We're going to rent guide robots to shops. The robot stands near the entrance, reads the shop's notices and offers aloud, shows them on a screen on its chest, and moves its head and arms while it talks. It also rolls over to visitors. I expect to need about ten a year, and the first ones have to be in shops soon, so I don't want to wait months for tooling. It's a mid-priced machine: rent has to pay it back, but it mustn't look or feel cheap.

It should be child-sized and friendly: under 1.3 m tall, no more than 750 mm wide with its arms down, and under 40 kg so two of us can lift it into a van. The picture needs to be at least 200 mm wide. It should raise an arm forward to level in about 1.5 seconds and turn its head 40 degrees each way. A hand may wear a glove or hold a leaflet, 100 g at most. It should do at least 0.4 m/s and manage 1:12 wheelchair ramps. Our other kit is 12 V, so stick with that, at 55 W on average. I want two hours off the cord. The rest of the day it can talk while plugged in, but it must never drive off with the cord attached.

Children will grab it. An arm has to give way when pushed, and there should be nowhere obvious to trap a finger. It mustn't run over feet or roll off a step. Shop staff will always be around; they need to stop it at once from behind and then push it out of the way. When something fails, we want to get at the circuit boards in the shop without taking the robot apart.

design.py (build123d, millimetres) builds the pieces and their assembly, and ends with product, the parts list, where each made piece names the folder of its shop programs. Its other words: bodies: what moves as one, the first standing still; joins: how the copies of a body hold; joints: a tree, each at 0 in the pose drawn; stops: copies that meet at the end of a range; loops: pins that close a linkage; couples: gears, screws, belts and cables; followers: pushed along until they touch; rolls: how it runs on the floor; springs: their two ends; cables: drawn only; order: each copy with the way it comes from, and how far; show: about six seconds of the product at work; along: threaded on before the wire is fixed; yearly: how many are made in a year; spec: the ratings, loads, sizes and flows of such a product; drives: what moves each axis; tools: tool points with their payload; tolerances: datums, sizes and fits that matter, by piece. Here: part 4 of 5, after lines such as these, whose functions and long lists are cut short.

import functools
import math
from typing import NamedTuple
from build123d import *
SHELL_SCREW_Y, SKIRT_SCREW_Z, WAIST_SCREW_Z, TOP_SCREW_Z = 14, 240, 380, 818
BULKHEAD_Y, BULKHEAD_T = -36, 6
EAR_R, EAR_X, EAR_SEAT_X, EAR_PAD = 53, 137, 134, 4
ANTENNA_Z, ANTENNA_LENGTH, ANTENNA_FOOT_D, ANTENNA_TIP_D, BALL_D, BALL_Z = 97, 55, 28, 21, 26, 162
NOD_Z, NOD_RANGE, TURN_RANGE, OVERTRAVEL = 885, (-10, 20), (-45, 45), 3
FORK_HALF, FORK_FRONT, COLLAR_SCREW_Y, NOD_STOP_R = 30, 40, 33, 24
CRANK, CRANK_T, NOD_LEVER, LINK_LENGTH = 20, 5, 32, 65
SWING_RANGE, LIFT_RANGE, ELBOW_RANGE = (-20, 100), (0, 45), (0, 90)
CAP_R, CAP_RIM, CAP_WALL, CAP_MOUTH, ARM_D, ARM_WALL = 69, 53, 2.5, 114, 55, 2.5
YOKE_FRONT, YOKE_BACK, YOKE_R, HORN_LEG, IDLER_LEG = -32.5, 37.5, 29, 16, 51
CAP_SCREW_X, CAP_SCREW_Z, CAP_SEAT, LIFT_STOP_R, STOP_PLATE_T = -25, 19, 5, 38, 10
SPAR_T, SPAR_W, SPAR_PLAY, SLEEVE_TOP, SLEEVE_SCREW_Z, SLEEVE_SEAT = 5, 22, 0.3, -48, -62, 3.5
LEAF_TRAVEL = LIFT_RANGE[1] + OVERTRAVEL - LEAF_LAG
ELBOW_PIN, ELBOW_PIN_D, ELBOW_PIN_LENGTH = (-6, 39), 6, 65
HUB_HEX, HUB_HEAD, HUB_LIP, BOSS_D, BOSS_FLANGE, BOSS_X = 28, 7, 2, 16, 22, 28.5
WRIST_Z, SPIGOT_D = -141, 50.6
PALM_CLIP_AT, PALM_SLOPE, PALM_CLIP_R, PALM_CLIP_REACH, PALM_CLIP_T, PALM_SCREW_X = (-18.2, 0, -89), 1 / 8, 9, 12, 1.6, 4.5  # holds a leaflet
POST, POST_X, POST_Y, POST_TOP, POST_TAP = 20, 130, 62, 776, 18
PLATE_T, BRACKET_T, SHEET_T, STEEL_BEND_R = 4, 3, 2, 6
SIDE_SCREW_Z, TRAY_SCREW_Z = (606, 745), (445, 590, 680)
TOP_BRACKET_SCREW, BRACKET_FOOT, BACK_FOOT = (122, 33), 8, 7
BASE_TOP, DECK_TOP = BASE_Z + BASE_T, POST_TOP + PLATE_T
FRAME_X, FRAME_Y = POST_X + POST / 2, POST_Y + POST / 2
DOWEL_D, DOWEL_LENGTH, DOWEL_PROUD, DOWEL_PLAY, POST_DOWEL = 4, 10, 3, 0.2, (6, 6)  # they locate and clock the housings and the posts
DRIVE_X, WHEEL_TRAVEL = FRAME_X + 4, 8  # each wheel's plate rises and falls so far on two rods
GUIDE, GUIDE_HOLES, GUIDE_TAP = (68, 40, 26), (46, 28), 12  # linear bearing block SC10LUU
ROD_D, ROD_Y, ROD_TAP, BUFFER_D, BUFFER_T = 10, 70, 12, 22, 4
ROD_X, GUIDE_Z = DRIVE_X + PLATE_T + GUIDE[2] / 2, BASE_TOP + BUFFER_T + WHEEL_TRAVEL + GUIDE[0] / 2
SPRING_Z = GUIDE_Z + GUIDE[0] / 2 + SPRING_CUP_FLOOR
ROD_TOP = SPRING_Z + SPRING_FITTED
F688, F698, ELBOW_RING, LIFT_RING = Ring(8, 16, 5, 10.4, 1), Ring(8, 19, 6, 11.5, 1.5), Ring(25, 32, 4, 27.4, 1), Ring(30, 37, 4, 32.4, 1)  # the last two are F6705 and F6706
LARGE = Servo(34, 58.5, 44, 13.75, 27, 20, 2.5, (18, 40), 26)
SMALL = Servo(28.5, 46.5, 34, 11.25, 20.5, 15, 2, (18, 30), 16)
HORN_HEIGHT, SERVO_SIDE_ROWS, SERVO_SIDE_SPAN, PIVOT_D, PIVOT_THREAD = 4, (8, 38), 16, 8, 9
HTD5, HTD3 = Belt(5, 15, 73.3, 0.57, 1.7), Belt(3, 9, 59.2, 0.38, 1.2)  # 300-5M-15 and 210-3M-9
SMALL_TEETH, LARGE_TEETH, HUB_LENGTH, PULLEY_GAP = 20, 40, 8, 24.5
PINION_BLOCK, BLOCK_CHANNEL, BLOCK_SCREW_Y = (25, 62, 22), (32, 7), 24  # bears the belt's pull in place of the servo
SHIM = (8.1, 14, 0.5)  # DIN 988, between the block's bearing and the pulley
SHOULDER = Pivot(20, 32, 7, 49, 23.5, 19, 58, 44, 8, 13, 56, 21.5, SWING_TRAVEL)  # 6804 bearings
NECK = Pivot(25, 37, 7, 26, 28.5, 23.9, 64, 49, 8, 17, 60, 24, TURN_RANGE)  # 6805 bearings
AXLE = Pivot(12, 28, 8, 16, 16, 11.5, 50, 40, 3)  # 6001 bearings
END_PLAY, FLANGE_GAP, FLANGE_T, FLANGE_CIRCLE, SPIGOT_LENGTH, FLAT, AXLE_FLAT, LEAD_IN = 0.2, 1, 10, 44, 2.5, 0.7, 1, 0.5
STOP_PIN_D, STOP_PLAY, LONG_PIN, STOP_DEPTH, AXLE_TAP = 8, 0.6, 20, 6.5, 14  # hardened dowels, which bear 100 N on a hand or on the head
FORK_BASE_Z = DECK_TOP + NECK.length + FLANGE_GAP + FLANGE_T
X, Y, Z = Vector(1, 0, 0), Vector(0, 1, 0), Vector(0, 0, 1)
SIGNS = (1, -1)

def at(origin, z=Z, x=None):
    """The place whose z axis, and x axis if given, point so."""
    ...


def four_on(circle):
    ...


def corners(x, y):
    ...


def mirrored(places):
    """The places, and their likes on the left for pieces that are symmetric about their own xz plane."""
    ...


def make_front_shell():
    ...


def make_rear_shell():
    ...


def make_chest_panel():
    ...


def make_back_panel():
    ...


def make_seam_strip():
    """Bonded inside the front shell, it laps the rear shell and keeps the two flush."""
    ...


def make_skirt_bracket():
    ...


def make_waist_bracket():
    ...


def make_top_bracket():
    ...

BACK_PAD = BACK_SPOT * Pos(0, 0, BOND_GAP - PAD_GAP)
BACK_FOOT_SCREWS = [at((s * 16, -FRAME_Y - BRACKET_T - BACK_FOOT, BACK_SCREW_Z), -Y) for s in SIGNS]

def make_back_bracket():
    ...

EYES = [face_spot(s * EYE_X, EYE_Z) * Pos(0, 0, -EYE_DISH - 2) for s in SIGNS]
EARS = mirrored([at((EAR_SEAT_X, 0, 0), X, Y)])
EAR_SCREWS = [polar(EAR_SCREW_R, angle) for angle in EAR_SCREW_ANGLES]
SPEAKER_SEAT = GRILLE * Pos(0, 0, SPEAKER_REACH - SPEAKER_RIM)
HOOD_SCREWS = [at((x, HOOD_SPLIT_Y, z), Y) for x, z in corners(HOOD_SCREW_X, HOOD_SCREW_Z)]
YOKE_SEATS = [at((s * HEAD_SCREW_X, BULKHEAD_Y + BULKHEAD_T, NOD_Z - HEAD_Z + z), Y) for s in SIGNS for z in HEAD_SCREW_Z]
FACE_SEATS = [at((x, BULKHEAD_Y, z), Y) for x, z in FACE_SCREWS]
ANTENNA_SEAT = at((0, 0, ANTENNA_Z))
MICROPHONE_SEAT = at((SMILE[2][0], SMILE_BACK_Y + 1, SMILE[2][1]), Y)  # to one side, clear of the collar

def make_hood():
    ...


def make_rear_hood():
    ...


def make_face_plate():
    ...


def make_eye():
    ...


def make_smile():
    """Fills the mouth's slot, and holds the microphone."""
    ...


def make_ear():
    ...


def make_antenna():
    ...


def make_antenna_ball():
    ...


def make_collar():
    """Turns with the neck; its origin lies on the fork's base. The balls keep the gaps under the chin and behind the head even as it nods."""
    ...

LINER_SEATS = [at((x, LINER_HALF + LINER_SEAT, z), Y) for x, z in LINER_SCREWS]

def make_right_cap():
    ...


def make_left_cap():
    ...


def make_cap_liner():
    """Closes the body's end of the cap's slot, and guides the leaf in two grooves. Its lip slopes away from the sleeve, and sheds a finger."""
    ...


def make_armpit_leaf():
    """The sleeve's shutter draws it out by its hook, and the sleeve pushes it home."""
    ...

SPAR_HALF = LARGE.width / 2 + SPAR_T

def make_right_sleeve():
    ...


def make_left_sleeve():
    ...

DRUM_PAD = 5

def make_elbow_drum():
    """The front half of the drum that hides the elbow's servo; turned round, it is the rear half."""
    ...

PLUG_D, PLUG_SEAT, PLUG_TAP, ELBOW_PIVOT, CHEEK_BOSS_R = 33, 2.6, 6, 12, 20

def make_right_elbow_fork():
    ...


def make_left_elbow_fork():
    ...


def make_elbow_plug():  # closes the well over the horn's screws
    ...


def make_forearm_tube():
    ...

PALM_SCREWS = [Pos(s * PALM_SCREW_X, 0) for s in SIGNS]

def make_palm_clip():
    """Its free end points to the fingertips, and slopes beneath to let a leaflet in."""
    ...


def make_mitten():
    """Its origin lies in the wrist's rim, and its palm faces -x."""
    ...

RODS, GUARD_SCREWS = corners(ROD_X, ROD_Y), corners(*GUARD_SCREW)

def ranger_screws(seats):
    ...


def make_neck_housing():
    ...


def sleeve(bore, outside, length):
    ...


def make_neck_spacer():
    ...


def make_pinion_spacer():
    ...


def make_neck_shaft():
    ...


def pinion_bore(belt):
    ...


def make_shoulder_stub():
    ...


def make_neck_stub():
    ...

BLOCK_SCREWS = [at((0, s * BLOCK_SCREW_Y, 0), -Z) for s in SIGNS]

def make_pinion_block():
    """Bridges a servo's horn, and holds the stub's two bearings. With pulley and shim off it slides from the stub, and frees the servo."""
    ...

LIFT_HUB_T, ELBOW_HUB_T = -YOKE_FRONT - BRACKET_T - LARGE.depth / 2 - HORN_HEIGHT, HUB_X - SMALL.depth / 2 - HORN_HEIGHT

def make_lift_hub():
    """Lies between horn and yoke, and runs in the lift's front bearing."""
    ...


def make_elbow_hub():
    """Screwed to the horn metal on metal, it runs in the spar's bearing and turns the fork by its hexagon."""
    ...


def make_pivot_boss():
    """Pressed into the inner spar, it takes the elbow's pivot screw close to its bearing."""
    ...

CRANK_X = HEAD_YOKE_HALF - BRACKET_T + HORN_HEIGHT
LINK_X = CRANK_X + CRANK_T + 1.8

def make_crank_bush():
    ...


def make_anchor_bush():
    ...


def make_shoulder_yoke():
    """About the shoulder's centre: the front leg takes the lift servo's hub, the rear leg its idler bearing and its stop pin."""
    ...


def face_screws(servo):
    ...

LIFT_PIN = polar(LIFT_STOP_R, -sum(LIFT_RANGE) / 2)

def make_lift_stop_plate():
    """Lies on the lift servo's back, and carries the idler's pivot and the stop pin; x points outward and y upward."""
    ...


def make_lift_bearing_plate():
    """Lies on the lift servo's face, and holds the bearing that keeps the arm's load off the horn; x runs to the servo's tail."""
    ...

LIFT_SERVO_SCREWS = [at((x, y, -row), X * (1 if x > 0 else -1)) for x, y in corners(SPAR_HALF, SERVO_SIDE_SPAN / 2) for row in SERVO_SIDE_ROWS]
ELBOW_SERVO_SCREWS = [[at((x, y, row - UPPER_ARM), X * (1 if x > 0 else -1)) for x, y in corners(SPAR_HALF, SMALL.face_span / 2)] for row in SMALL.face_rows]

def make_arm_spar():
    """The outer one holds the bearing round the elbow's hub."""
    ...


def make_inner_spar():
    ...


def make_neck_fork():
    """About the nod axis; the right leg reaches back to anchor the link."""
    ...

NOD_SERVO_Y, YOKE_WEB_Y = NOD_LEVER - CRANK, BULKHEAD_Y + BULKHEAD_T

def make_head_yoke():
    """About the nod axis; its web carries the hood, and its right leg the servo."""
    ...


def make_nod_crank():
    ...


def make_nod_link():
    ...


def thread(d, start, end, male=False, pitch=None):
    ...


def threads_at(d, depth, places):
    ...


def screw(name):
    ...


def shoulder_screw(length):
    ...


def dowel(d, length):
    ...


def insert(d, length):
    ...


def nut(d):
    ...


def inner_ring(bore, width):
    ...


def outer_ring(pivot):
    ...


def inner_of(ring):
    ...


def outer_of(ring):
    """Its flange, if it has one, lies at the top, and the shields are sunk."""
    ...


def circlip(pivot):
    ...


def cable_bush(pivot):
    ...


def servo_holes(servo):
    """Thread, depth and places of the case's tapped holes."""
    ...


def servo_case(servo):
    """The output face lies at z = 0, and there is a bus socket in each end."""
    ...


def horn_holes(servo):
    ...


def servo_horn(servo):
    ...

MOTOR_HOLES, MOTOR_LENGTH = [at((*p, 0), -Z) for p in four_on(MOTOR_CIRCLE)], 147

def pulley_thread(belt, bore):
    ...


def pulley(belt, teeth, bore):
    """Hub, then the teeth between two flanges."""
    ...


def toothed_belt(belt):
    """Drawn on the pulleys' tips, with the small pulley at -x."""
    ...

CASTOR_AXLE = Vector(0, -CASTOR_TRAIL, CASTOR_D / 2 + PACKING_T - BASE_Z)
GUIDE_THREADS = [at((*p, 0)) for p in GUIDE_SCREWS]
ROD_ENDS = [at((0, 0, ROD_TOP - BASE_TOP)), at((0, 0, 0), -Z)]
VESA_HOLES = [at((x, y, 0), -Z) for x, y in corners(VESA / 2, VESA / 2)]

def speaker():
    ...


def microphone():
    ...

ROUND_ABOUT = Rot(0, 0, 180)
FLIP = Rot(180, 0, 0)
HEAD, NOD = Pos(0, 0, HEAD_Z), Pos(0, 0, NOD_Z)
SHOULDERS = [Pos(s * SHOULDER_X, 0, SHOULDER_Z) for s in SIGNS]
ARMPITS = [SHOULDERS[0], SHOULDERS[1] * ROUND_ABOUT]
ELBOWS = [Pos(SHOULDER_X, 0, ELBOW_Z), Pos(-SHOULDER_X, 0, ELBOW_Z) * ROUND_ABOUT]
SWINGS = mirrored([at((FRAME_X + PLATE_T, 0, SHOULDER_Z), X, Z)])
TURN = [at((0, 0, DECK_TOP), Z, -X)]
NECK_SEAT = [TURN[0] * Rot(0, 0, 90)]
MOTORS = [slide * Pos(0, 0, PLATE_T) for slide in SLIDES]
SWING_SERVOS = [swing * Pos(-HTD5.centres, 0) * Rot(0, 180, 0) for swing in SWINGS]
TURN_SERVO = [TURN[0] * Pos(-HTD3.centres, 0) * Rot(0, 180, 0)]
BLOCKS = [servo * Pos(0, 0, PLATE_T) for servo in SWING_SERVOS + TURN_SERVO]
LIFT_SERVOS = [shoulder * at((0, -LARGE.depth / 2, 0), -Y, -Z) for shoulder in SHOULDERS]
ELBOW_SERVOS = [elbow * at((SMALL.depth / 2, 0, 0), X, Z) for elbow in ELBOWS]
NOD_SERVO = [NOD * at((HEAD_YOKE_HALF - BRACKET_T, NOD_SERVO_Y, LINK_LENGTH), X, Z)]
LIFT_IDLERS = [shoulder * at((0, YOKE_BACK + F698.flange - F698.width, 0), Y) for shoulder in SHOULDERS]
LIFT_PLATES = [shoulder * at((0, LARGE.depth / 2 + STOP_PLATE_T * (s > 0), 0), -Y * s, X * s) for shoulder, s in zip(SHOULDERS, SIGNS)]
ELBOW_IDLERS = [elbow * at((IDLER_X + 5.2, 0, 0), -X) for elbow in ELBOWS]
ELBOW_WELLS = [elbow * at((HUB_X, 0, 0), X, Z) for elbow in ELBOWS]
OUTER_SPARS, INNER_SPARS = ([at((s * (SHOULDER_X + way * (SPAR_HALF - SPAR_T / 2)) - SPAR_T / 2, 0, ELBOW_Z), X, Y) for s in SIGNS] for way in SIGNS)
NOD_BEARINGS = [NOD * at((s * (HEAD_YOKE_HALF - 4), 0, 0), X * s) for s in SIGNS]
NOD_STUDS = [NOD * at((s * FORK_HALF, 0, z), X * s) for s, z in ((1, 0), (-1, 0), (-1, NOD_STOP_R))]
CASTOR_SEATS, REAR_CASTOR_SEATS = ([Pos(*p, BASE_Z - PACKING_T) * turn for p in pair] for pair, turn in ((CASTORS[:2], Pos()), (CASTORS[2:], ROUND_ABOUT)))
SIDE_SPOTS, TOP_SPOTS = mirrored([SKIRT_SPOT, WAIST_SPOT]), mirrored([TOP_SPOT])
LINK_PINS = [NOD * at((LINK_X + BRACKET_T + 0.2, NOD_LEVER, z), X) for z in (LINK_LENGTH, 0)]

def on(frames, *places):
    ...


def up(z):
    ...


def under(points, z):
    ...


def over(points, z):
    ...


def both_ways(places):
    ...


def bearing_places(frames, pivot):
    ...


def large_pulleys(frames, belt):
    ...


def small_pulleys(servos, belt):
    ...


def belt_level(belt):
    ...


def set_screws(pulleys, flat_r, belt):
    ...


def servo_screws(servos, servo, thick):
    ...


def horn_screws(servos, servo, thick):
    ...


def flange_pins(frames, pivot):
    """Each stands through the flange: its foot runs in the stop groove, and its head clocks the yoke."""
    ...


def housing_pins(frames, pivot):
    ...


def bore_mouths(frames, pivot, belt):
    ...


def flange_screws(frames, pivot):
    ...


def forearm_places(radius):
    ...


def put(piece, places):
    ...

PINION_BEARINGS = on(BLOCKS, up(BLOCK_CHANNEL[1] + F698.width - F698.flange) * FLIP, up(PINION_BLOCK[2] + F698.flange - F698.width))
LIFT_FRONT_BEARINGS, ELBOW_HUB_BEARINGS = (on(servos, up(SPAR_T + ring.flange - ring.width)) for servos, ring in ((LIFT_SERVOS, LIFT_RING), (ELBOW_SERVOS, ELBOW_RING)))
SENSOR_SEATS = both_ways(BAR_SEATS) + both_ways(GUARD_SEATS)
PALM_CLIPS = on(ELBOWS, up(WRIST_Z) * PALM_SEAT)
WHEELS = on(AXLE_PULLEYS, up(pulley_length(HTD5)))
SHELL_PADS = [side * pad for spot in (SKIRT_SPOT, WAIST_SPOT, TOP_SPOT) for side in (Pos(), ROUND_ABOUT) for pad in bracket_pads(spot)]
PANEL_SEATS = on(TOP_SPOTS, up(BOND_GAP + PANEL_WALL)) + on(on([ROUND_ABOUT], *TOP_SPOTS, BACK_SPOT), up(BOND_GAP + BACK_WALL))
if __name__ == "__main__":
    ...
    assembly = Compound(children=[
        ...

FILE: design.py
        *put(screw("ISO7380 M5x12"), on(SWINGS, *under(four_on(SHOULDER.circle), -PLATE_T))),  # Shoulder housing screw
        *put(dowel(STOP_PIN_D, LONG_PIN), flange_pins(SWINGS, SHOULDER)),  # Swing pin
        *put(cable_bush(SHOULDER), bore_mouths(SWINGS, SHOULDER, HTD5)),  # Shoulder cable bush
        *put(servo_case(LARGE), SWING_SERVOS),  # Swing servo
        *put(servo_horn(LARGE), SWING_SERVOS),  # Swing servo horn
        *put(screw("ISO7380 M2.5x8"), servo_screws(SWING_SERVOS, LARGE, PLATE_T)),  # Swing servo screw
        *put(make_shoulder_stub(), on(SWING_SERVOS, up(HORN_HEIGHT))),  # Shoulder stub
        *put(screw("ISO7380 M2.5x6"), horn_screws(SWING_SERVOS, LARGE, BRACKET_T)),  # Shoulder stub screw
        *put(make_pinion_block(), BLOCKS),  # Pinion block
        *put(inner_of(F698), PINION_BEARINGS),  # Pinion bearing inner
        *put(outer_of(F698), PINION_BEARINGS),  # Pinion bearing outer
        *put(make_pinion_spacer(), on(BLOCKS, up(BLOCK_CHANNEL[1] + F698.width - F698.flange))),  # Pinion spacer
        *put(sleeve(*SHIM), on(BLOCKS, up(PINION_BLOCK[2] + F698.flange))),  # Pinion shim
        *put(screw("ISO7380 M5x12"), on(on(BLOCKS, *BLOCK_SCREWS), up(PLATE_T))),  # Pinion block screw
        *put(pulley(HTD5, LARGE_TEETH, SHOULDER.shaft), large_pulleys(SWINGS, HTD5)),  # Shoulder pulley
        *put(pulley(HTD5, SMALL_TEETH, pinion_bore(HTD5)), small_pulleys(SWING_SERVOS, HTD5)),  # Swing servo pulley
        *put(screw("ISO4026 M5x8"), set_screws(large_pulleys(SWINGS, HTD5), SHOULDER.shaft / 2 - FLAT, HTD5)),  # Shoulder set screw
        *put(screw("ISO4026 M5x8"), set_screws(small_pulleys(SWING_SERVOS, HTD5), pinion_bore(HTD5) / 2 - FLAT, HTD5)),  # Swing servo set screw
        *put(toothed_belt(HTD5), on(large_pulleys(SWINGS, HTD5), belt_level(HTD5))),  # Shoulder belt
        *put(screw("ISO7380 M5x12"), both_ways([at((FRAME_X + PLATE_T, s * POST_Y, z), X) for s in SIGNS for z in SIDE_SCREW_Z])),  # Side plate screw

        *put(make_neck_housing(), NECK_SEAT),  # Neck housing
        *put(dowel(DOWEL_D, DOWEL_LENGTH), housing_pins(NECK_SEAT, NECK)),  # Neck dowel
        *put(make_neck_shaft(), NECK_SEAT),  # Neck shaft
        *put(inner_ring(NECK.shaft, NECK.width), bearing_places(TURN, NECK)),  # Neck bearing inner
        *put(outer_ring(NECK), bearing_places(TURN, NECK)),  # Neck bearing outer
        *put(make_neck_spacer(), on(TURN, up(NECK.width))),  # Neck spacer
        *put(circlip(NECK), on(TURN, up(-1.25))),  # Neck circlip
        *put(screw("ISO7380 M5x12"), on(TURN, *under(four_on(NECK.circle), -PLATE_T))),  # Neck housing screw
        *put(dowel(STOP_PIN_D, LONG_PIN), flange_pins(NECK_SEAT, NECK)),  # Turn pin
        *put(cable_bush(NECK), bore_mouths(TURN, NECK, HTD3)),  # Neck cable bush
        *put(servo_case(SMALL), TURN_SERVO),  # Turn servo
        *put(servo_horn(SMALL), TURN_SERVO),  # Turn servo horn
        *put(screw("ISO7380 M2.5x8"), servo_screws(TURN_SERVO, SMALL, PLATE_T)),  # Turn servo screw
        *put(make_neck_stub(), on(TURN_SERVO, up(HORN_HEIGHT))),  # Neck stub
        *put(screw("ISO4762 M2x6"), horn_screws(TURN_SERVO, SMALL, BRACKET_T)),  # Neck stub screw
        *put(pulley(HTD3, LARGE_TEETH, NECK.shaft), large_pulleys(NECK_SEAT, HTD3)),  # Neck pulley
        *put(pulley(HTD3, SMALL_TEETH, pinion_bore(HTD3)), small_pulleys(TURN_SERVO, HTD3)),  # Turn servo pulley
        *put(screw("ISO4026 M4x5"), set_screws(large_pulleys(NECK_SEAT, HTD3), NECK.shaft / 2 - FLAT, HTD3)),  # Neck set screw
        *put(screw("ISO4026 M4x5"), set_screws(small_pulleys(TURN_SERVO, HTD3), pinion_bore(HTD3) / 2 - FLAT, HTD3)),  # Turn servo set screw
        *put(toothed_belt(HTD3), on(large_pulleys(TURN, HTD3), belt_level(HTD3))),  # Neck belt

        *put(make_skirt_bracket(), both_ways([Pos()])),  # Skirt bracket
        *put(make_waist_bracket(), both_ways([Pos()])),  # Waist bracket
        *put(make_top_bracket(), both_ways([Pos()])),  # Top bracket
        ROUND_ABOUT * make_back_bracket(),  # Back bracket-1
        *put(screw("ISO7380 M5x16"), both_ways([at((FRAME_X + BRACKET_FOOT, s * POST_Y, z), X) for s in SIGNS for z in (SKIRT_SCREW_Z, WAIST_SCREW_Z)])),  # Side bracket screw
        *put(screw("ISO7380 M4x12"), over(corners(*TOP_BRACKET_SCREW), DECK_TOP + BRACKET_FOOT)),  # Top bracket screw
        *put(screw("ISO7380 M4x12"), on([ROUND_ABOUT], *BACK_FOOT_SCREWS)),  # Back bracket screw
        *put(insert(4, 8), SHELL_PADS + [ROUND_ABOUT * BACK_PAD]),  # Bracket insert
        Pos() * make_front_shell(),  # Front shell-1
        Pos() * make_chest_panel(),  # Chest panel-1
        *put(make_seam_strip(), both_ways([Pos()])),  # Seam strip
        ROUND_ABOUT * make_rear_shell(),  # Rear shell-1
        ROUND_ABOUT * make_back_panel(),  # Back panel-1
        *put(screw("ISO7380 M4x12"), both_ways(SIDE_SPOTS)),  # Shell screw
        *put(screw("ISO7380 M4x12"), PANEL_SEATS),  # Panel screw

        *put(make_shoulder_yoke(), [SHOULDERS[0], SHOULDERS[1] * Rot(0, 180, 0)]),  # Shoulder yoke
        *put(screw("ISO7380 M4x10"), flange_screws(SWINGS, SHOULDER)),  # Yoke screw
        *put(inner_of(F698), LIFT_IDLERS),  # Lift bearing inner
        *put(outer_of(F698), LIFT_IDLERS),  # Lift bearing outer
        *put(shoulder_screw(8), on(LIFT_SERVOS, up(-LARGE.depth - STOP_PLATE_T) * FLIP)),  # Lift pivot
        *put(servo_case(LARGE), LIFT_SERVOS),  # Lift servo
        *put(servo_horn(LARGE), LIFT_SERVOS),  # Lift servo horn
        *put(make_lift_bearing_plate(), LIFT_SERVOS),  # Lift bearing plate
        *put(screw("ISO7380 M2.5x10"), servo_screws(LIFT_SERVOS, LARGE, SPAR_T)),  # Bearing plate screw
        *put(inner_of(LIFT_RING), LIFT_FRONT_BEARINGS),  # Lift hub bearing inner
        *put(outer_of(LIFT_RING), LIFT_FRONT_BEARINGS),  # Lift hub bearing outer
        *put(make_lift_hub(), on(LIFT_SERVOS, up(HORN_HEIGHT))),  # Lift hub
        *put(screw("ISO7380 M2.5x10"), horn_screws(LIFT_SERVOS, LARGE, LIFT_HUB_T + BRACKET_T)),  # Lift horn screw
        *put(make_lift_stop_plate(), LIFT_PLATES),  # Lift stop plate
        *put(screw("ISO7380 M2.5x16"), on(LIFT_SERVOS, *under(face_screws(LARGE), -LARGE.depth - STOP_PLATE_T))),  # Stop plate screw
        *put(screw("ISO4762 M5x10"), mirrored([SHOULDERS[0] * at((LIFT_PIN[0], LARGE.depth / 2 + STOP_PLATE_T, LIFT_PIN[1]), Y)])),  # Lift pin
        *put(make_arm_spar(), OUTER_SPARS),  # Arm spar
        *put(make_inner_spar(), INNER_SPARS),  # Inner spar
        *put(make_pivot_boss(), on(ELBOWS, at((-SPAR_HALF, 0, 0), -X))),  # Pivot boss
        *put(screw("ISO7380 M2.5x10"), on(SHOULDERS, *LIFT_SERVO_SCREWS)),  # Lift servo screw
        SHOULDERS[0] * make_right_sleeve(),  # Right sleeve-1

        SHOULDERS[1] * make_left_sleeve(),  # Left sleeve-1
        *put(screw("ISO7380 M3x8"), mirrored([SHOULDERS[0] * at((-SPAR_HALF - SLEEVE_SEAT, 0, SLEEVE_SCREW_Z), -X)])),  # Sleeve screw
        SHOULDERS[0] * make_right_cap(),  # Right cap-1
        SHOULDERS[1] * make_left_cap(),  # Left cap-1
        *put(screw("ISO7380 M3x8"), mirrored([SHOULDERS[0] * at((CAP_SCREW_X, YOKE_BACK + CAP_SEAT, s * CAP_SCREW_Z), Y) for s in SIGNS])),  # Cap screw
        *put(make_cap_liner(), ARMPITS),  # Cap liner
        *put(make_armpit_leaf(), ARMPITS),  # Armpit leaf
        *put(screw("TAPPING 2.9x13"), mirrored(on(SHOULDERS[:1], *LINER_SEATS))),  # Liner screw
        *put(servo_case(SMALL), ELBOW_SERVOS),  # Elbow servo
        *put(servo_horn(SMALL), ELBOW_SERVOS),  # Elbow servo horn
        *put(screw("ISO7380 M2.5x10"), on(SHOULDERS, *ELBOW_SERVO_SCREWS[0])),  # Elbow servo screw
        *put(make_elbow_drum(), on(ELBOWS, Pos(), ROUND_ABOUT)),  # Elbow drum
        *put(screw("ISO7380 M2.5x16"), on(on(SHOULDERS, *ELBOW_SERVO_SCREWS[1]), up(DRUM_PAD))),  # Drum screw
        *put(dowel(ELBOW_PIN_D, ELBOW_PIN_LENGTH), mirrored([ELBOWS[0] * at((-ELBOW_PIN_LENGTH / 2, *ELBOW_PIN), X)])),  # Elbow pin
        *put(make_elbow_hub(), on(ELBOW_SERVOS, up(HORN_HEIGHT))),  # Elbow hub
        ELBOWS[0] * make_right_elbow_fork(),  # Right elbow fork-1
        ELBOWS[1] * make_left_elbow_fork(),  # Left elbow fork-1
        *put(inner_of(ELBOW_RING), ELBOW_HUB_BEARINGS),  # Elbow hub bearing inner
        *put(outer_of(ELBOW_RING), ELBOW_HUB_BEARINGS),  # Elbow hub bearing outer
        *put(screw("ISO4762 M2x20"), horn_screws(ELBOW_SERVOS, SMALL, ELBOW_HUB_T)),  # Elbow horn screw
        *put(make_elbow_plug(), ELBOW_WELLS),  # Elbow plug
        *put(screw("ISO7380 M3x6"), on(ELBOW_WELLS, up(PLUG_SEAT))),  # Plug screw
        *put(inner_of(F688), ELBOW_IDLERS),  # Elbow bearing inner
        *put(outer_of(F688), ELBOW_IDLERS),  # Elbow bearing outer
        *put(shoulder_screw(ELBOW_PIVOT), on(ELBOWS, at((-BOSS_X, 0, 0), -X))),  # Elbow pivot
        *put(make_forearm_tube(), ELBOWS),  # Forearm tube
        *put(make_mitten(), on(ELBOWS, up(WRIST_Z))),  # Mitten
        *put(make_palm_clip(), PALM_CLIPS),  # Palm clip
        *put(screw("TAPPING 2.9x9.5"), on(on(PALM_CLIPS, *PALM_SCREWS), up(PALM_CLIP_T))),  # Palm clip screw
        *put(insert(3, 6), forearm_places(SPIGOT_D / 2 - 0.1)),  # Forearm insert
        *put(screw("ISO7380 M3x8"), forearm_places(ARM_D / 2)),  # Forearm screw

        NOD * make_neck_fork(),  # Neck fork-1
        *put(screw("ISO7380 M4x10"), flange_screws(TURN, NECK)),  # Fork screw
        up(FORK_BASE_Z + BRACKET_T) * make_collar(),  # Collar-1
        *put(screw("ISO7380 M3x6"), over([(0, s * COLLAR_SCREW_Y) for s in SIGNS], FORK_BASE_Z + BRACKET_T + 3)),  # Collar screw
        NOD * make_head_yoke(),  # Head yoke-1
        *put(inner_of(F688), NOD_BEARINGS),  # Nod bearing inner
        *put(outer_of(F688), NOD_BEARINGS),  # Nod bearing outer
        *put(shoulder_screw(8), NOD_STUDS[:2]),  # Nod pivot
        NOD_STUDS[2] * shoulder_screw(8),  # Nod pin-1
        *put(nut(6), on(NOD_STUDS, up(-BRACKET_T) * FLIP)),  # Nod nut
        *put(servo_case(SMALL), NOD_SERVO),  # Nod servo
        *put(servo_horn(SMALL), NOD_SERVO),  # Nod servo horn
        *put(screw("ISO7380 M2.5x8"), servo_screws(NOD_SERVO, SMALL, BRACKET_T)),  # Nod servo screw
        NOD * at((CRANK_X, NOD_SERVO_Y, LINK_LENGTH), X, Y) * make_nod_crank(),  # Nod crank-1
        *put(screw("ISO4762 M2x8"), horn_screws(NOD_SERVO, SMALL, CRANK_T)),  # Crank screw
        NOD * at((CRANK_X + CRANK_T, NOD_LEVER, LINK_LENGTH), X) * make_crank_bush(),  # Crank bush-1
        NOD * at((FORK_HALF, NOD_LEVER, 0), X) * make_anchor_bush(),  # Anchor bush-1
        NOD * at((LINK_X + 0.1, NOD_LEVER, 0), X, Z) * make_nod_link(),  # Nod link-1
        LINK_PINS[0] * screw("ISO7380 M4x10"),  # Crank pin screw-1
        LINK_PINS[1] * screw("ISO7380 M4x25"),  # Anchor screw-1
        NOD * at((FORK_HALF - BRACKET_T, NOD_LEVER, 0), -X) * nut(4),  # Anchor nut-1

        HEAD * make_hood(),  # Hood-1
        HEAD * make_rear_hood(),  # Rear hood-1
        HEAD * make_face_plate(),  # Face plate-1
        *put(make_eye(), on([HEAD], *EYES)),  # Eye
        HEAD * make_smile(),  # Smile-1
        HEAD * MICROPHONE_SEAT * microphone(),  # Microphone-1
        *put(screw("TAPPING 2.9x13"), on(on([HEAD], *FACE_SEATS), up(BULKHEAD_T))),  # Face screw
        *put(speaker(), on(on([HEAD], *EARS), SPEAKER_SEAT)),  # Speaker
        *put(make_ear(), on([HEAD], *EARS)),  # Ear
        *put(screw("TAPPING 2.9x13"), on(on([HEAD], *EARS), *under(EAR_SCREWS, -EAR_PAD))),  # Ear screw
        HEAD * ANTENNA_SEAT * make_antenna(),  # Antenna-1
        HEAD * up(BALL_Z) * make_antenna_ball(),  # Antenna ball-1
        HEAD * ANTENNA_SEAT * FLIP * insert(4, 8),  # Antenna insert-1
        HEAD * ANTENNA_SEAT * up(-5) * FLIP * screw("ISO7380 M4x12"),  # Antenna screw-1
        *put(insert(4, 8), on([HEAD], *YOKE_SEATS)),  # Bulkhead insert
        *put(screw("ISO7380 M4x10"), on(on([HEAD], *YOKE_SEATS), up(BRACKET_T))),  # Head screw
        *put(insert(3, 6), on([HEAD], *HOOD_SCREWS)),  # Hood insert
        *put(screw("ISO7380 M3x8"), on(on([HEAD], *HOOD_SCREWS), up(4))),  # Hood screw
    ])


# ---------------------------------------------------------------- The product

PEARL, BLUE = "#c8c8cb paint", "#7ba3c9 paint"
SHEET, BAR, STEEL = "aluminium 5052-H32", "aluminium 6061-T6", "free-cutting steel 11SMnPb30"
MADE = {
    ("ABS", PEARL): ["Front shell", "Rear shell"],
    ("ABS", BLUE): ["Chest panel", "Back panel"],
    ("PA12", PEARL): ["Hood", "Rear hood", "Ear", "Antenna", "Collar", "Right sleeve", "Left sleeve"],
    ("PA12", BLUE): ["Right cap", "Left cap", "Cap liner", "Elbow drum", "Right elbow fork", "Left elbow fork", "Elbow plug", "Mitten"],
    ("PA12", "#eeede6 paint"): ["Face plate"],
    ("PA12", "grey plastic"): ["Skirt bracket", "Waist bracket", "Top bracket", "Back bracket", "Seam strip", "Armpit leaf", "Palm clip"],
    ("PA12", "black plastic"): ["Sensor bar", "Wheel guard", "Spring cup"],
    ("spring steel", "steel"): ["Wheel spring"],
    ("resin", "black plastic"): ["Eye", "Smile"],
    ("resin", "#6a62c0 plastic"): ["Antenna ball"],
    ("acrylic", "clear"): ["Screen window"],
    ("foam", "black foam"): ["Screen gasket", "Battery pad"],
    ("FR4", "green plastic"): ["Power board", "Motion board"],
    (BAR, PEARL): ["Forearm tube"],
    (BAR, "aluminium"): ["Base plate", "Castor packing", "Post", "Top deck", "Side plate", "Drive plate", "Elbow hub", "Lift hub", "Nod crank", "Axle housing",
                         "Shoulder housing", "Neck housing", "Axle spacer", "Shoulder spacer", "Neck spacer", "Pinion block", "Pinion spacer", "Lift bearing plate",
                         "Arm spar", "Inner spar"],
    (SHEET, "aluminium"): ["Middle deck", "Tray", "Screen bracket", "Rear panel", "Battery tray", "Spring seat", "Head yoke", "Nod link"],
    ("structural steel S355", "blackened steel"): ["Shoulder yoke", "Lift stop plate", "Neck fork", "Motor slide"],
    (SHEET, "black paint"): ["Battery strap"],
    (STEEL, "blackened steel"): ["Shoulder shaft", "Neck shaft", "Axle", "Shoulder stub", "Neck stub", "Pivot boss"],
    ("brass C360", "brass"): ["Crank bush", "Anchor bush"],
}
STANDARD = {
    "ISO7380 M6x20": ["Post screw"],
    "ISO7380 M5x25": ["Deck screw"],
    "ISO7380 M5x16 with thread lock": ["Castor screw", "Lower rod screw", "Side bracket screw"],
    "ISO7380 M5x12": ["Screen bracket screw", "Clip screw", "Tray screw"],
    "ISO7380 M5x12 with thread lock": ["Axle housing screw", "Guide screw", "Wheel screw", "Shoulder housing screw", "Side plate screw", "Neck housing screw",
                                       "Pinion block screw", "Upper rod screw", "Seat screw"],
    "ISO7380 M5x10": ["Strap screw"],
    "ISO7380 M5x10 with thread lock": ["Sensor bar screw", "Guard screw"],
    "ISO7380 M5x8 with thread lock": ["Rear panel screw", "Motor slide screw"],
    "ISO7380 M4x25 with thread lock": ["Anchor screw"],
    "ISO7380 M4x20 with thread lock": ["Fan screw"],
    "ISO7380 M4x12": ["Back bracket screw", "Shell screw", "Panel screw", "Antenna screw"],
    "ISO7380 M4x12 with thread lock": ["Top bracket screw"],
    "ISO7380 M4x10": ["Screen screw", "Head screw"],
    "ISO7380 M4x10 with thread lock": ["Motor screw", "Yoke screw", "Fork screw", "Crank pin screw"],
    "ISO7380 M4x8": ["Computer screw", "Module screw", "Converter screw"],
    "ISO7380 M3x8": ["Board screw", "Sleeve screw", "Cap screw", "Forearm screw", "Hood screw"],
    "ISO7380 M3x6": ["Collar screw", "Plug screw"],
    "ISO7380 M2.5x16 with thread lock": ["Drum screw", "Stop plate screw"],
    "ISO7380 M2.5x10 with thread lock": ["Bearing plate screw", "Lift horn screw", "Lift servo screw", "Elbow servo screw"],
    "ISO7380 M2.5x8 with thread lock": ["Swing servo screw", "Turn servo screw", "Nod servo screw"],
    "ISO7380 M2.5x6 with thread lock": ["Shoulder stub screw"],
    "ISO4762 M5x10 with thread lock": ["Lift pin"],
    "ISO4762 M2x20 with thread lock": ["Elbow horn screw"],
    "ISO4762 M2x8 with thread lock": ["Crank screw"],
    "ISO4762 M2x6 with thread lock": ["Neck stub screw"],
    "ISO4026 M5x8 with thread lock": ["Axle set screw", "Motor set screw", "Shoulder set screw", "Swing servo set screw"],
    "ISO4026 M4x5 with thread lock": ["Neck set screw", "Turn servo set screw"],
    "TAPPING 2.9x13": ["Face screw", "Ear screw", "Liner screw"],
    "TAPPING 2.9x9.5": ["Sensor screw", "Scanner screw", "Palm clip screw"],
    "ISO2338 4x10": ["Post dowel", "Axle dowel", "Shoulder dowel", "Neck dowel"],
    "ISO4035 M12x1": ["Panel nut"],
    "ISO4032 M6": ["Nod nut"],
    "ISO4032 M4": ["Anchor nut", "Fan nut"],
    "CLINCH M5": ["Deck nut"],
    "CLINCH M4": ["Computer nut", "Tray nut", "Converter nut"],
    "STANDOFF M3x10": ["Standoff"],
    "INSERT M4x8": ["Bracket insert", "Antenna insert", "Bulkhead insert"],
    "INSERT M3x6": ["Forearm insert", "Hood insert"],
    "BEARING 6001": ["Axle bearing inner", "Axle bearing outer"],
    "BEARING 6804": ["Shoulder bearing inner", "Shoulder bearing outer"],
    "BEARING 6805": ["Neck bearing inner", "Neck bearing outer"],
}


def bought(name, grams, material="steel", finish="steel", **more):
    return {"bought": name, "grams": grams, "material": material, "finish": finish, **more}


def servo_pieces(joint, servo):
    name, grams = {LARGE: ("bus servo 12 V, 272:1, 10.6 N m stall, absolute encoder", 165), SMALL: ("bus servo 12 V, 353:1, 4.1 N m stall, absolute encoder", 82)}[servo]
    tapped_holes = [t for d, depth, places in servo_holes(servo) for t in threads_at(d, depth, places)]
    return {f"{joint} servo": bought(name, grams - 8, "aluminium", "black plastic", threads=tapped_holes),
            f"{joint} servo horn": bought(name, 8, "aluminium", "aluminium", threads=threads_at(servo.horn_screw, HORN_HEIGHT - 0.2, horn_holes(servo)))}


def pulley_piece(belt, teeth, bore, grams):
    return bought(f"timing pulley HTD {belt.pitch}M, {teeth} teeth, {belt.width} wide, bore {bore}", grams, "aluminium", "aluminium", threads=[pulley_thread(belt, bore)])


def castor_pieces(place):
    name = "swivel castor 40 mm, 30 kg"
    return {f"{place} plate": bought(name, 55, finish="zinc steel"), f"{place} fork": bought(name, 65, finish="blackened steel"), f"{place} wheel": bought(name, 60, "rubber", "black rubber")}


def pivot_piece(length, grams):
    return bought(f"shoulder screw {PIVOT_D} x {length}, M6, thread lock", grams, threads=[thread(6, (0, 0, 0), (0, 0, -PIVOT_THREAD), male=True)])


def pin_piece(d, length, grams):
    return bought(f"hardened dowel pin ISO 8734, {d} x {length}", grams)


def ring_pieces(joints, name, inner, outer):
    return {f"{joint} bearing {ring}": bought(name, grams) for joint in joints for ring, grams in (("inner", inner), ("outer", outer))}


def bushing(start, end):
    return [thread(12, (0, 0, start), (0, 0, end), male=True, pitch=1)]


GEARMOTOR = "DC motor 12 V 40 W with 25:1 gearhead, 1.6 N m at 152 rpm, incremental encoder and power-off brake of 0.05 N m"
STOP_BUTTON = "emergency stop button 22 mm, latching, 1 NC, 10 A"
KEY_SWITCH = "key switch 22 mm, spring return, key free at rest only, 1 NO, 6 A"
BOUGHT = {
    **servo_pieces("Swing", LARGE), **servo_pieces("Lift", LARGE), **servo_pieces("Elbow", SMALL), **servo_pieces("Turn", SMALL), **servo_pieces("Nod", SMALL),
    **castor_pieces("Castor"), **castor_pieces("Rear castor"),
    "Guide block": bought("linear ball bearing block SC10LUU", 180, "aluminium", "aluminium", threads=threads_at(5, GUIDE_TAP, GUIDE_THREADS)),
    "Guide rod": bought(f"hardened and ground shaft {ROD_D} g6 x {ROD_TOP - BASE_TOP:g}, both ends tapped M5", 75, threads=threads_at(5, ROD_TAP, ROD_ENDS)),
    "Buffer ring": bought(f"rubber washer {ROD_D} x {BUFFER_D} x {BUFFER_T}, NBR", 1.5, "rubber", "black rubber"),
    **ring_pieces(("Elbow", "Nod"), "flanged ball bearing F688ZZ", 1.1, 2.5), **ring_pieces(("Lift", "Pinion"), "flanged ball bearing F698ZZ", 2.3, 5.7),
    **ring_pieces(("Elbow hub",), "flanged thin-section ball bearing F6705-2RS", 3, 4.8), **ring_pieces(("Lift hub",), "flanged thin-section ball bearing F6706-2RS", 3.5, 5.7),
    **{f"{joint} circlip": bought(f"circlip DIN 471 {pivot.shaft}", 1, "spring steel", "blackened steel", flexible=True) for joint, pivot in (("Axle", AXLE), ("Shoulder", SHOULDER), ("Neck", NECK))},
    "Wheel motor": bought(GEARMOTOR, 900, threads=threads_at(4, 9, MOTOR_HOLES)),
    "Wheel motor shaft": bought(GEARMOTOR, 18),
    "Axle pulley": pulley_piece(HTD5, LARGE_TEETH, AXLE.shaft, 165),
    "Shoulder pulley": pulley_piece(HTD5, LARGE_TEETH, SHOULDER.shaft, 160),
    "Motor pulley": pulley_piece(HTD5, SMALL_TEETH, pinion_bore(HTD5), 42),
    "Swing servo pulley": pulley_piece(HTD5, SMALL_TEETH, pinion_bore(HTD5), 42),
    "Neck pulley": pulley_piece(HTD3, LARGE_TEETH, NECK.shaft, 30),
    "Turn servo pulley": pulley_piece(HTD3, SMALL_TEETH, pinion_bore(HTD3), 12),
    "Wheel belt": bought("toothed belt HTD 300-5M-15", 17, "rubber", "black rubber"),
    "Shoulder belt": bought("toothed belt HTD 300-5M-15", 17, "rubber", "black rubber"),
    "Neck belt": bought("toothed belt HTD 210-3M-9", 5, "rubber", "black rubber"),
    "Drive wheel": bought("drive wheel 125 x 30, rubber tyre on an aluminium hub, 12 mm D bore", 420, "aluminium", "black rubber"),
    "Pinion shim": bought("shim ring DIN 988, 8 x 14 x 0.5", 0.4),
    "Wheel washer": bought("washer DIN 9021, 5.3 x 15", 1.5),
    "Lift pivot": pivot_piece(8, 10), "Nod pivot": pivot_piece(8, 10), "Nod pin": pivot_piece(8, 10), "Elbow pivot": pivot_piece(ELBOW_PIVOT, 12),
    "Swing pin": pin_piece(STOP_PIN_D, LONG_PIN, 8), "Turn pin": pin_piece(STOP_PIN_D, LONG_PIN, 8),
    "Elbow pin": pin_piece(ELBOW_PIN_D, ELBOW_PIN_LENGTH, 14),
    **{f"{place} cable bush": bought(f"nylon cable bush for a {pivot.bore} mm hole", 0.5, "PA6", "black plastic") for place, pivot in (("Shoulder", SHOULDER), ("Base", SHOULDER), ("Neck", NECK))},
    "Battery": bought("sealed lead battery 12 V 18 Ah", 5300, "ABS", "dark grey plastic"),
    "Converter": bought("DC/DC converter 10 to 16 V in, 12 V 5 A out, with undervoltage cut-off at 11 V", 150, "aluminium", "black paint"),
    "Range sensor": bought("infrared distance sensor 4 to 30 cm, 5 V", 4, "ABS", "black plastic"),
    "Scanner": bought("360 degree laser scanner, class 1, 0.02 to 12 m, 10 turns a second, USB 5 V 1 W", 42, "ABS", "black plastic"),
    "Computer": bought("fanless computer 12 V 15 W with wireless LAN", 950, "aluminium", "dark grey paint"),
    "Screen": bought("12.1 inch open-frame LCD monitor 12 V 12 W, VESA 75", 1400, "glass", "#16161a plastic", threads=threads_at(4, 8, VESA_HOLES)),
    "Amplifier": bought("audio amplifier module 12 V, 2 x 10 W", 110, "aluminium", "black paint"),
    "Wireless receiver": bought("wireless microphone receiver 12 V 1 W", 90, "ABS", "black plastic"),
    "Fan": bought("fan 60 x 15, 12 V 1 W", 45, "PBT-GF30", "black plastic"),
    "Main switch": bought("toggle switch 30 A, M12", 34, threads=bushing(8, -SHEET_T)),
    "Main fuse": bought("panel fuse holder M12, 32 V 30 A, with 30 A fuse", 16, "bakelite", "black plastic", threads=bushing(0, -11)),
    "Inlet fuse": bought("panel fuse holder M12 with 6.3 A fuse", 14, "bakelite", "black plastic", threads=bushing(0, -11)),
    "Inlet": bought("DC panel socket, 2 poles and a contact that the plug opens, 5 A, M12", 12, threads=bushing(0, -11)),
    "Adapter plug": bought("DC plug, 2 poles, on the cord of a 13.8 V 5 A charging adapter", 12, "PVC", "black plastic"),
    "Stop button": bought(STOP_BUTTON, 25, "PA6", "red plastic"),
    "Stop contact block": bought(STOP_BUTTON, 30, "PA6", "yellow plastic"),
    "Brake release switch": bought(KEY_SWITCH, 45, "zinc", "chrome"),
    "Release contact block": bought(KEY_SWITCH, 20, "PA6", "black plastic"),
    "Grommet": bought("rubber grommet 36 x 30", 4, "rubber", "black rubber"),
    "Cable clip": bought("nylon P-clip 14 mm", 1.5, "PA6", "white plastic"),
    "Speaker": bought("loudspeaker 50 mm, 8 ohm 10 W", 95, finish="black paint"),
    "Microphone": bought("electret microphone capsule 9.7 mm", 1, "aluminium", "aluminium"),
}


def numbered(name, count, side=0):
    """The copies of a piece that has count of them on each side."""
    return [f"{name}-{side * count + k + 1}" for k in range(count)]


def of(side, *names):
    """Copies on one side: each name stands alone, or with its count a side."""
    return [copy for name in names for copy in (numbered(*name, side) if isinstance(name, tuple) else numbered(name, 1, side))]


def step(copies, way=None, travel=30):
    copies = [copies] if isinstance(copies, str) else copies
    return {"put": copies, **({"from": [round(v, 4) for v in way], "travel": travel} if way else {})}


def along_own_axes(copies, places, travel=15):
    return [step(copy, place.z_axis.direction, travel) for copy, place in zip(copies, places)]


def group(name, steps, way, travel):
    return [{"group": name, "steps": steps}, step("@" + name, way, travel)]


def hinge(name, on_body, moves, point, axis, limits=None):
    return {"name": name, "type": "hinge", "on": on_body, "moves": moves, "at": list(point), "axis": list(axis), **({"range": list(limits)} if limits else {})}


def rings(joint, k):
    return [f"{joint} bearing inner-{k}", f"{joint} bearing outer-{k}"]


def belt_steps(belt, pulleys, way, travel):
    """Both pulleys go on together, with the belt."""
    return group(f"{belt} with pulleys", [step(pulleys), {"put": [belt], "in_place": "wound"}], way, travel)


def hollow_shaft_steps(joint, drive, plate, side, out, radials):
    """Housing, shaft, servo, pinion block and belt of a shoulder or of the neck, built on its plate."""
    one, pinion = lambda name: f"{name}-{side + 1}", 2 if joint == "Neck" else side
    block = f"Pinion block-{pinion + 1}"
    return [
        step(one(f"{joint} housing")), step(numbered(f"{joint} dowel", 2, side), -out, 15), step(rings(joint, 2 * side + 2), -out, 80),
        *group(one(f"{joint} shaft with pin"), [step(one(f"{joint} shaft")), step(one(f"{drive} pin"), out, 25)], out, 145), step(one(f"{joint} spacer"), -out, 130),
        step(rings(joint, 2 * side + 1), -out, 70), step(one(f"{joint} circlip"), -out, 65),
        step(one(plate), -out, 70), step(numbered(f"{joint} housing screw", 4, side), -out),
        *group(one(f"{drive} servo with stub"), [step(of(side, f"{drive} servo", f"{drive} servo horn")), step(one(f"{joint} stub"), -out),
                                                 step(numbered(f"{joint} stub screw", 4, side), -out, 60)], out, 65),
        step(numbered(f"{drive} servo screw", 4, side), -out),
        *group(f"{block} with bearings", [step(block), step(rings("Pinion", 2 * pinion + 1), out, 15), step(of(pinion, "Pinion spacer"), -out, 15),
                                           step(rings("Pinion", 2 * pinion + 2), -out, 15)], -out, 60),
        step(numbered("Pinion block screw", 2, pinion), out, 20), step(of(pinion, "Pinion shim"), -out, 40),
        *belt_steps(one(f"{joint} belt"), of(side, f"{joint} pulley", f"{drive} servo pulley"), -out, 35), step(one(f"{joint} set screw"), radials[0]),
        step(one(f"{drive} servo set screw"), radials[1]), *(step(bush, way, 15) for bush, way in zip(numbered(f"{joint} cable bush", 2, side), (-out, out)))]


def wheel_drive_steps(side, out):
    one = lambda name: f"{name}-{side + 1}"
    return [
        step(one("Axle")), step(rings("Axle", 2 * side + 1), -out, 40), step(one("Axle spacer"), -out), step(rings("Axle", 2 * side + 2), -out), step(one("Axle circlip"), -out),
        step(one("Axle housing"), -out, 40), step(numbered("Axle dowel", 2, side), out, 15), step(one("Drive plate"), out, 70), step(numbered("Axle housing screw", 4, side), out),
        *group(one("Wheel motor on slide"), [step(of(side, "Wheel motor", "Wheel motor shaft")), step(one("Motor slide"), out, 40), step(numbered("Motor screw", 4, side), out)], -out, 40),
        step(numbered("Motor slide screw", 3, side), out), step(numbered("Guide block", 2, side), out), step(numbered("Guide screw", 8, side), -out)]


def sensor_steps(first, seats):
    """Two rangers on their bar or guard."""
    return [*along_own_axes(numbered("Range sensor", 2, first), seats), *along_own_axes(numbered("Sensor screw", 4, first), ranger_screws(seats))]


def wheel_steps(side, out):
    """The rods go down through the drive's blocks; the drive is run up and down before their screws are tightened."""
    one, two = lambda name: f"{name}-{side + 1}", lambda name: numbered(name, 2, side)
    return [
        step(two("Buffer ring"), Z), *group(one("Wheel drive"), wheel_drive_steps(side, out), out, 200), step(two("Guide rod"), Z, 100), step(two("Lower rod screw"), -Z),
        *belt_steps(one("Wheel belt"), of(side, "Axle pulley", "Motor pulley"), out, 65),
        step(one("Axle set screw"), Z), step(one("Motor set screw"), Z), step(one("Drive wheel"), out, 40), step(one("Wheel washer"), out), step(one("Wheel screw"), out),
        step(two("Spring cup"), Z, 60), step(two("Wheel spring"), Z, 60), step(one("Spring seat"), Z), step(two("Upper rod screw"), Z), step(two("Seat screw"), out),
        *group(one("Wheel guard with rangers"), [step(one("Wheel guard")), *sensor_steps(2 + side, SENSOR_SEATS[4 + 2 * side:])], -Z, 70), step(two("Guard screw"), -Z, 60)]


def arm_steps(side, hand, out):
    one = lambda name: f"{name}-{side + 1}"
    forearm = forearm_places(ARM_D / 2)[4 * side:]
    return [
        step(of(side, "Elbow servo", "Elbow servo horn")),
        *group(f"{hand} inner spar", [step(one("Inner spar")), step(one("Pivot boss"), -out, 15)], -out, 20),
        *group(f"{hand} outer spar", [step(one("Arm spar")), step(rings("Elbow hub", side + 1), out, 15)], out, 20),
        *along_own_axes(numbered("Elbow servo screw", 4, side), ELBOW_SERVO_SCREWS[0]),
        *(step(drum, Y * s * out.X, 60) for drum, s in zip(numbered("Elbow drum", 2, side), (-1, 1))),
        *along_own_axes(numbered("Drum screw", 4, side), ELBOW_SERVO_SCREWS[1], 20), step(one("Elbow pin"), out, 70),
        step(f"{hand} sleeve-1", Z, 150), step(one("Sleeve screw"), -out),
        *group(f"{hand} fork", [step(f"{hand} elbow fork-1"), step(rings("Elbow", side + 1), -out), *along_own_axes(numbered("Forearm insert", 4, side)[:2], forearm)], -Z, 110),
        step(one("Elbow hub"), out), step(numbered("Elbow horn screw", 4, side), out), step(one("Elbow plug"), out), step(one("Plug screw"), out),
        step(one("Elbow pivot"), -out, 40), step(one("Forearm tube"), -Z),
        *group(f"{hand} hand", [step(one("Mitten")), *along_own_axes(numbered("Forearm insert", 4, side)[2:], forearm[2:]),
                                *along_own_axes(of(side, "Palm clip", ("Palm clip screw", 2)), [PALM_CLIPS[side]] * 3)], -Z, 60),
        *along_own_axes(numbered("Forearm screw", 4, side), forearm),
        *group(f"{hand} lift drive", [
            step(of(side, "Lift servo", "Lift servo horn")),
            *group(f"{hand} bearing plate", [step(one("Lift bearing plate")), step(rings("Lift hub", side + 1), -Y, 15)], -Y, 20),
            step(numbered("Bearing plate screw", 4, side), -Y), step(one("Lift hub"), -Y),
            step(one("Lift stop plate"), Y), step(numbered("Stop plate screw", 4, side), Y)], Z, 50),
        *along_own_axes(numbered("Lift servo screw", 8, side), LIFT_SERVO_SCREWS)]


bodies, joints, joins, couples, followers, drives, springs, stops = {"frame": []}, [], [], [], [], [], [], []
base_order, drive_order, shoulder_order, arm_order = [], [], [], []

for side, (hand, sign) in enumerate((("Right", 1), ("Left", -1))):
    name, out, k, fork = hand.lower(), X * sign, side + 1, f"{hand} elbow fork-1"
    shoulder, elbow = SHOULDERS[side].position, ELBOWS[side].position
    bodies |= {
        f"{name} carrier": of(side, "Drive plate", "Axle housing", ("Axle dowel", 2), ("Axle bearing outer", 2), ("Axle housing screw", 4), "Motor slide", ("Motor slide screw", 3),
                              "Wheel motor", ("Motor screw", 4), "Wheel belt", ("Guide block", 2), ("Guide screw", 8), ("Spring cup", 2)),
        f"{name} wheel": of(side, "Axle", ("Axle bearing inner", 2), "Axle spacer", "Axle circlip", "Axle pulley", "Axle set screw", "Drive wheel", "Wheel washer", "Wheel screw"),
        f"{name} motor": of(side, "Wheel motor shaft", "Motor pulley", "Motor set screw"),
        f"{name} swing servo": of(side, "Swing servo horn", "Shoulder stub", ("Shoulder stub screw", 4), "Swing servo pulley", "Swing servo set screw",
                                  ("Pinion bearing inner", 2), "Pinion spacer", "Pinion shim"),
        f"{name} shoulder": [f"{hand} cap-1", *of(side, "Shoulder shaft", ("Shoulder bearing inner", 2), "Shoulder spacer", "Shoulder circlip", "Shoulder pulley", "Shoulder set screw",
                                                  "Swing pin", ("Shoulder cable bush", 2), "Shoulder yoke", ("Yoke screw", 4), "Lift bearing outer", "Lift servo horn",
                                                  "Lift hub", "Lift hub bearing inner", ("Lift horn screw", 4), ("Cap screw", 2), "Cap liner", ("Liner screw", 2))],
        f"{name} leaf": of(side, "Armpit leaf"),
        f"{name} upper arm": [f"{hand} sleeve-1", *of(side, "Arm spar", "Inner spar", "Lift servo", ("Lift servo screw", 8), "Lift pivot", "Lift bearing inner", "Lift stop plate",
                                                      ("Stop plate screw", 4), "Lift pin", "Lift bearing plate", ("Bearing plate screw", 4), "Lift hub bearing outer", "Sleeve screw",
                                                      "Elbow servo", ("Elbow servo screw", 4), ("Elbow drum", 2), ("Drum screw", 4), "Elbow pin", "Pivot boss", "Elbow pivot",
                                                      "Elbow bearing inner", "Elbow hub bearing outer")],
        f"{name} forearm": [fork, *of(side, "Elbow servo horn", "Elbow hub", "Elbow hub bearing inner", ("Elbow horn screw", 4), "Elbow plug", "Plug screw", "Elbow bearing outer",
                                      "Forearm tube", "Mitten", ("Forearm insert", 4), ("Forearm screw", 4), "Palm clip", ("Palm clip screw", 2))]}
    joints += [
        {"name": f"{name} suspension", "type": "slide", "on": "frame", "moves": f"{name} carrier", "at": [sign * ROD_X, 0, GUIDE_Z], "axis": list(Z),
         "range": [-WHEEL_TRAVEL, WHEEL_TRAVEL]},
        hinge(f"{name} wheel", f"{name} carrier", f"{name} wheel", WHEELS[side].position, X),
        hinge(f"{name} motor", f"{name} carrier", f"{name} motor", MOTORS[side].position, X),
        hinge(f"{name} swing", "frame", f"{name} shoulder", SWINGS[side].position, -X, SWING_RANGE),
        hinge(f"{name} swing servo", "frame", f"{name} swing servo", SWING_SERVOS[side].position, -X),
        hinge(f"{name} lift", f"{name} shoulder", f"{name} upper arm", shoulder, Y * -sign, LIFT_RANGE),
        hinge(f"{name} leaf", f"{name} shoulder", f"{name} leaf", shoulder, Y * -sign, (-1, LEAF_TRAVEL)),
        hinge(f"{name} elbow", f"{name} upper arm", f"{name} forearm", elbow, -X, ELBOW_RANGE)]
    springs += [{"copy": copy, "from": [f"{name} carrier", [*rod, SPRING_Z]], "to": ["frame", [*rod, ROD_TOP]]} for copy, rod in zip(numbered("Wheel spring", 2, side), RODS[2 * side:])]
    stops += [{"joint": f"{name} suspension", "at": -WHEEL_TRAVEL, "between": [f"Guide block-{3 * side + 1}", f"Buffer ring-{2 * side + 1}"]},
              {"joint": f"{name} suspension", "at": WHEEL_TRAVEL, "between": [f"Spring cup-{2 * side + 1}", f"Spring seat-{k}"]}]
    followers += [{"joint": f"{name} leaf", "between": [f"Armpit leaf-{k}", f"{hand} sleeve-1"], "pushed": True}]
    couples += [
        {"follows": f"{name} motor", "drive": f"{name} wheel", "between": of(side, "Motor pulley", "Axle pulley"), "belt": f"Wheel belt-{k}"},
        {"follows": f"{name} swing servo", "drive": f"{name} swing", "between": of(side, "Swing servo pulley", "Shoulder pulley"), "belt": f"Shoulder belt-{k}"}]
    drives += [  # without pause, a servo gives a fifth of its stall torque
        {"joint": f"{name} wheel", "by": of(side, "Wheel motor", "Wheel motor shaft"), "rated": 3, "peak": 6, "speed": 456, "brake": True},
        {"joint": f"{name} swing", "by": of(side, "Swing servo", "Swing servo horn"), "rated": 4.2, "peak": 9, "speed": 90},
        {"joint": f"{name} lift", "by": of(side, "Lift servo", "Lift servo horn"), "rated": 2.1, "peak": 8, "speed": 60},
        {"joint": f"{name} elbow", "by": of(side, "Elbow servo", "Elbow servo horn"), "rated": 0.8, "peak": 3.5, "speed": 120}]
    for joint, shaft in (("Axle", "Axle"), ("Shoulder", "Shoulder shaft")):
        joins += [[ring, f"{shaft}-{k}", "press"] for ring in numbered(f"{joint} bearing inner", 2, side)]
        joins += [[pin, f"{joint} housing-{k}", "press"] for pin in numbered(f"{joint} dowel", 2, side)]
        joins += [[*of(side, f"{joint} circlip", shaft), "snap"]]
    joins += [[*of(side, *pair), "press"] for pair in (
        ("Swing pin", "Shoulder shaft"), ("Lift bearing outer", "Shoulder yoke"), ("Lift hub bearing outer", "Lift bearing plate"),
        ("Elbow hub bearing outer", "Arm spar"), ("Elbow pin", "Arm spar"), ("Elbow pin", "Inner spar"), ("Pivot boss", "Inner spar"))]
    joins += [[f"Elbow bearing outer-{k}", fork, "press"], [f"Elbow hub-{k}", fork, "press"], *([bush, f"Shoulder shaft-{k}", "press"] for bush in numbered("Shoulder cable bush", 2, side))]
    joins += [[copy, host, "press"] for copy, host in zip(numbered("Forearm insert", 4, side), (fork, fork, f"Mitten-{k}", f"Mitten-{k}"))]
    drive_order += wheel_steps(side, out)
    shoulder_order += [*group(f"{name} shoulder drive", hollow_shaft_steps("Shoulder", "Swing", "Side plate", side, out, (Z, -Z)), out, 70),
                       step(numbered("Side plate screw", 4, side), out)]
    arm_order += [
        *group(f"{name} yoke", [step(f"Shoulder yoke-{k}"), step(rings("Lift", k), Y)], out, 20), step(numbered("Yoke screw", 4, side), out),
        *group(f"{name} arm", arm_steps(side, hand, out), out, 100), step(f"Lift pivot-{k}", Y), step(numbered("Lift horn screw", 4, side), -Y), step(f"Lift pin-{k}", Y),
        step(f"{hand} cap-1", out, 130), step(numbered("Cap screw", 2, side), Y, 45),
        {"group": f"{name} armpit", "steps": [step(f"Cap liner-{k}"), {"put": [f"Armpit leaf-{k}"], "turn": {"at": list(shoulder), "axis": list(Y * sign), "angle": 40}, "from": list(Z), "travel": 20}]},
        {"put": [f"@{name} armpit"], "path": [list(move) for move in (out * -4.6, Z * -64, out * -5.4, Y * 150)]}, step(numbered("Liner screw", 2, side), Y, 30)]

for side, hand in enumerate(("right", "left")):
    for pair, (place, seats) in enumerate((("Castor", CASTOR_SEATS), ("Rear castor", REAR_CASTOR_SEATS))):
        name, seat = f"{hand} {place.lower()}", seats[side]
        bodies |= {f"{name} fork": of(side, f"{place} fork"), f"{name} wheel": of(side, f"{place} wheel")}
        joints += [hinge(f"{name} swivel", "frame", f"{name} fork", seat.position, Z),
                   hinge(name, f"{name} fork", f"{name} wheel", (seat * Pos(CASTOR_AXLE)).position, X)]
        base_order += [step(of(side, *(f"{place} {part}" for part in ("plate", "fork", "wheel"))), -Z, 55), step(numbered("Castor screw", 4, 2 * pair + side), -Z)]
    base_order += [*group(f"sensor bar {side + 1}", [step(of(side, "Sensor bar")), *sensor_steps(side, SENSOR_SEATS[2 * side:]),
                                                     step(of(side, "Scanner"), -Z), step(numbered("Scanner screw", 2, side), -Z)], -Z, 30),
                   step(numbered("Sensor bar screw", 2, side), -Z)]

bodies |= {
    "turn servo": of(0, "Turn servo horn", "Neck stub", ("Neck stub screw", 4), "Turn servo pulley", "Turn servo set screw") + of(2, ("Pinion bearing inner", 2), "Pinion spacer", "Pinion shim"),
    "neck": of(0, "Neck shaft", ("Neck bearing inner", 2), "Neck spacer", "Neck circlip", "Neck pulley", "Neck set screw", "Turn pin", ("Neck cable bush", 2), "Neck fork",
               ("Fork screw", 4), "Collar", ("Collar screw", 2), ("Nod pivot", 2), ("Nod bearing inner", 2), "Nod pin", ("Nod nut", 3), "Anchor bush", "Anchor screw", "Anchor nut"),
    "head": of(0, "Head yoke", ("Nod bearing outer", 2), "Nod servo", ("Nod servo screw", 4), "Hood", "Rear hood", "Face plate", ("Eye", 2), "Smile", "Microphone", ("Face screw", 4),
               ("Speaker", 2), ("Ear", 2), ("Ear screw", 6), "Antenna", "Antenna ball", "Antenna insert", "Antenna screw", ("Bulkhead insert", 4),
               ("Head screw", 4), ("Hood insert", 4), ("Hood screw", 4)),
    "nod crank": of(0, "Nod servo horn", "Nod crank", ("Crank screw", 4), "Crank bush", "Crank pin screw"),
    "nod link": ["Nod link-1"]}
joints += [
    hinge("neck turn", "frame", "neck", TURN[0].position, Z, TURN_RANGE),
    hinge("turn servo", "frame", "turn servo", TURN_SERVO[0].position, Z),
    hinge("nod", "neck", "head", NOD.position, X, NOD_RANGE),
    hinge("nod crank", "head", "nod crank", NOD_SERVO[0].position, X),
    hinge("nod link", "nod crank", "nod link", LINK_PINS[0].position, X)]
couples += [{"follows": "turn servo", "drive": "neck turn", "between": ["Turn servo pulley-1", "Neck pulley-1"], "belt": "Neck belt-1"}]
drives += [
    {"joint": "neck turn", "by": ["Turn servo-1", "Turn servo horn-1"], "rated": 1.5, "peak": 2.5, "speed": 90},
    {"joint": "nod", "by": ["Nod servo-1", "Nod servo horn-1"], "rated": 1.3, "peak": 4.5, "speed": 120}]

BRACKETS = [f"{place} bracket-{k}" for place in ("Skirt", "Waist", "Top") for k in (1, 2)]
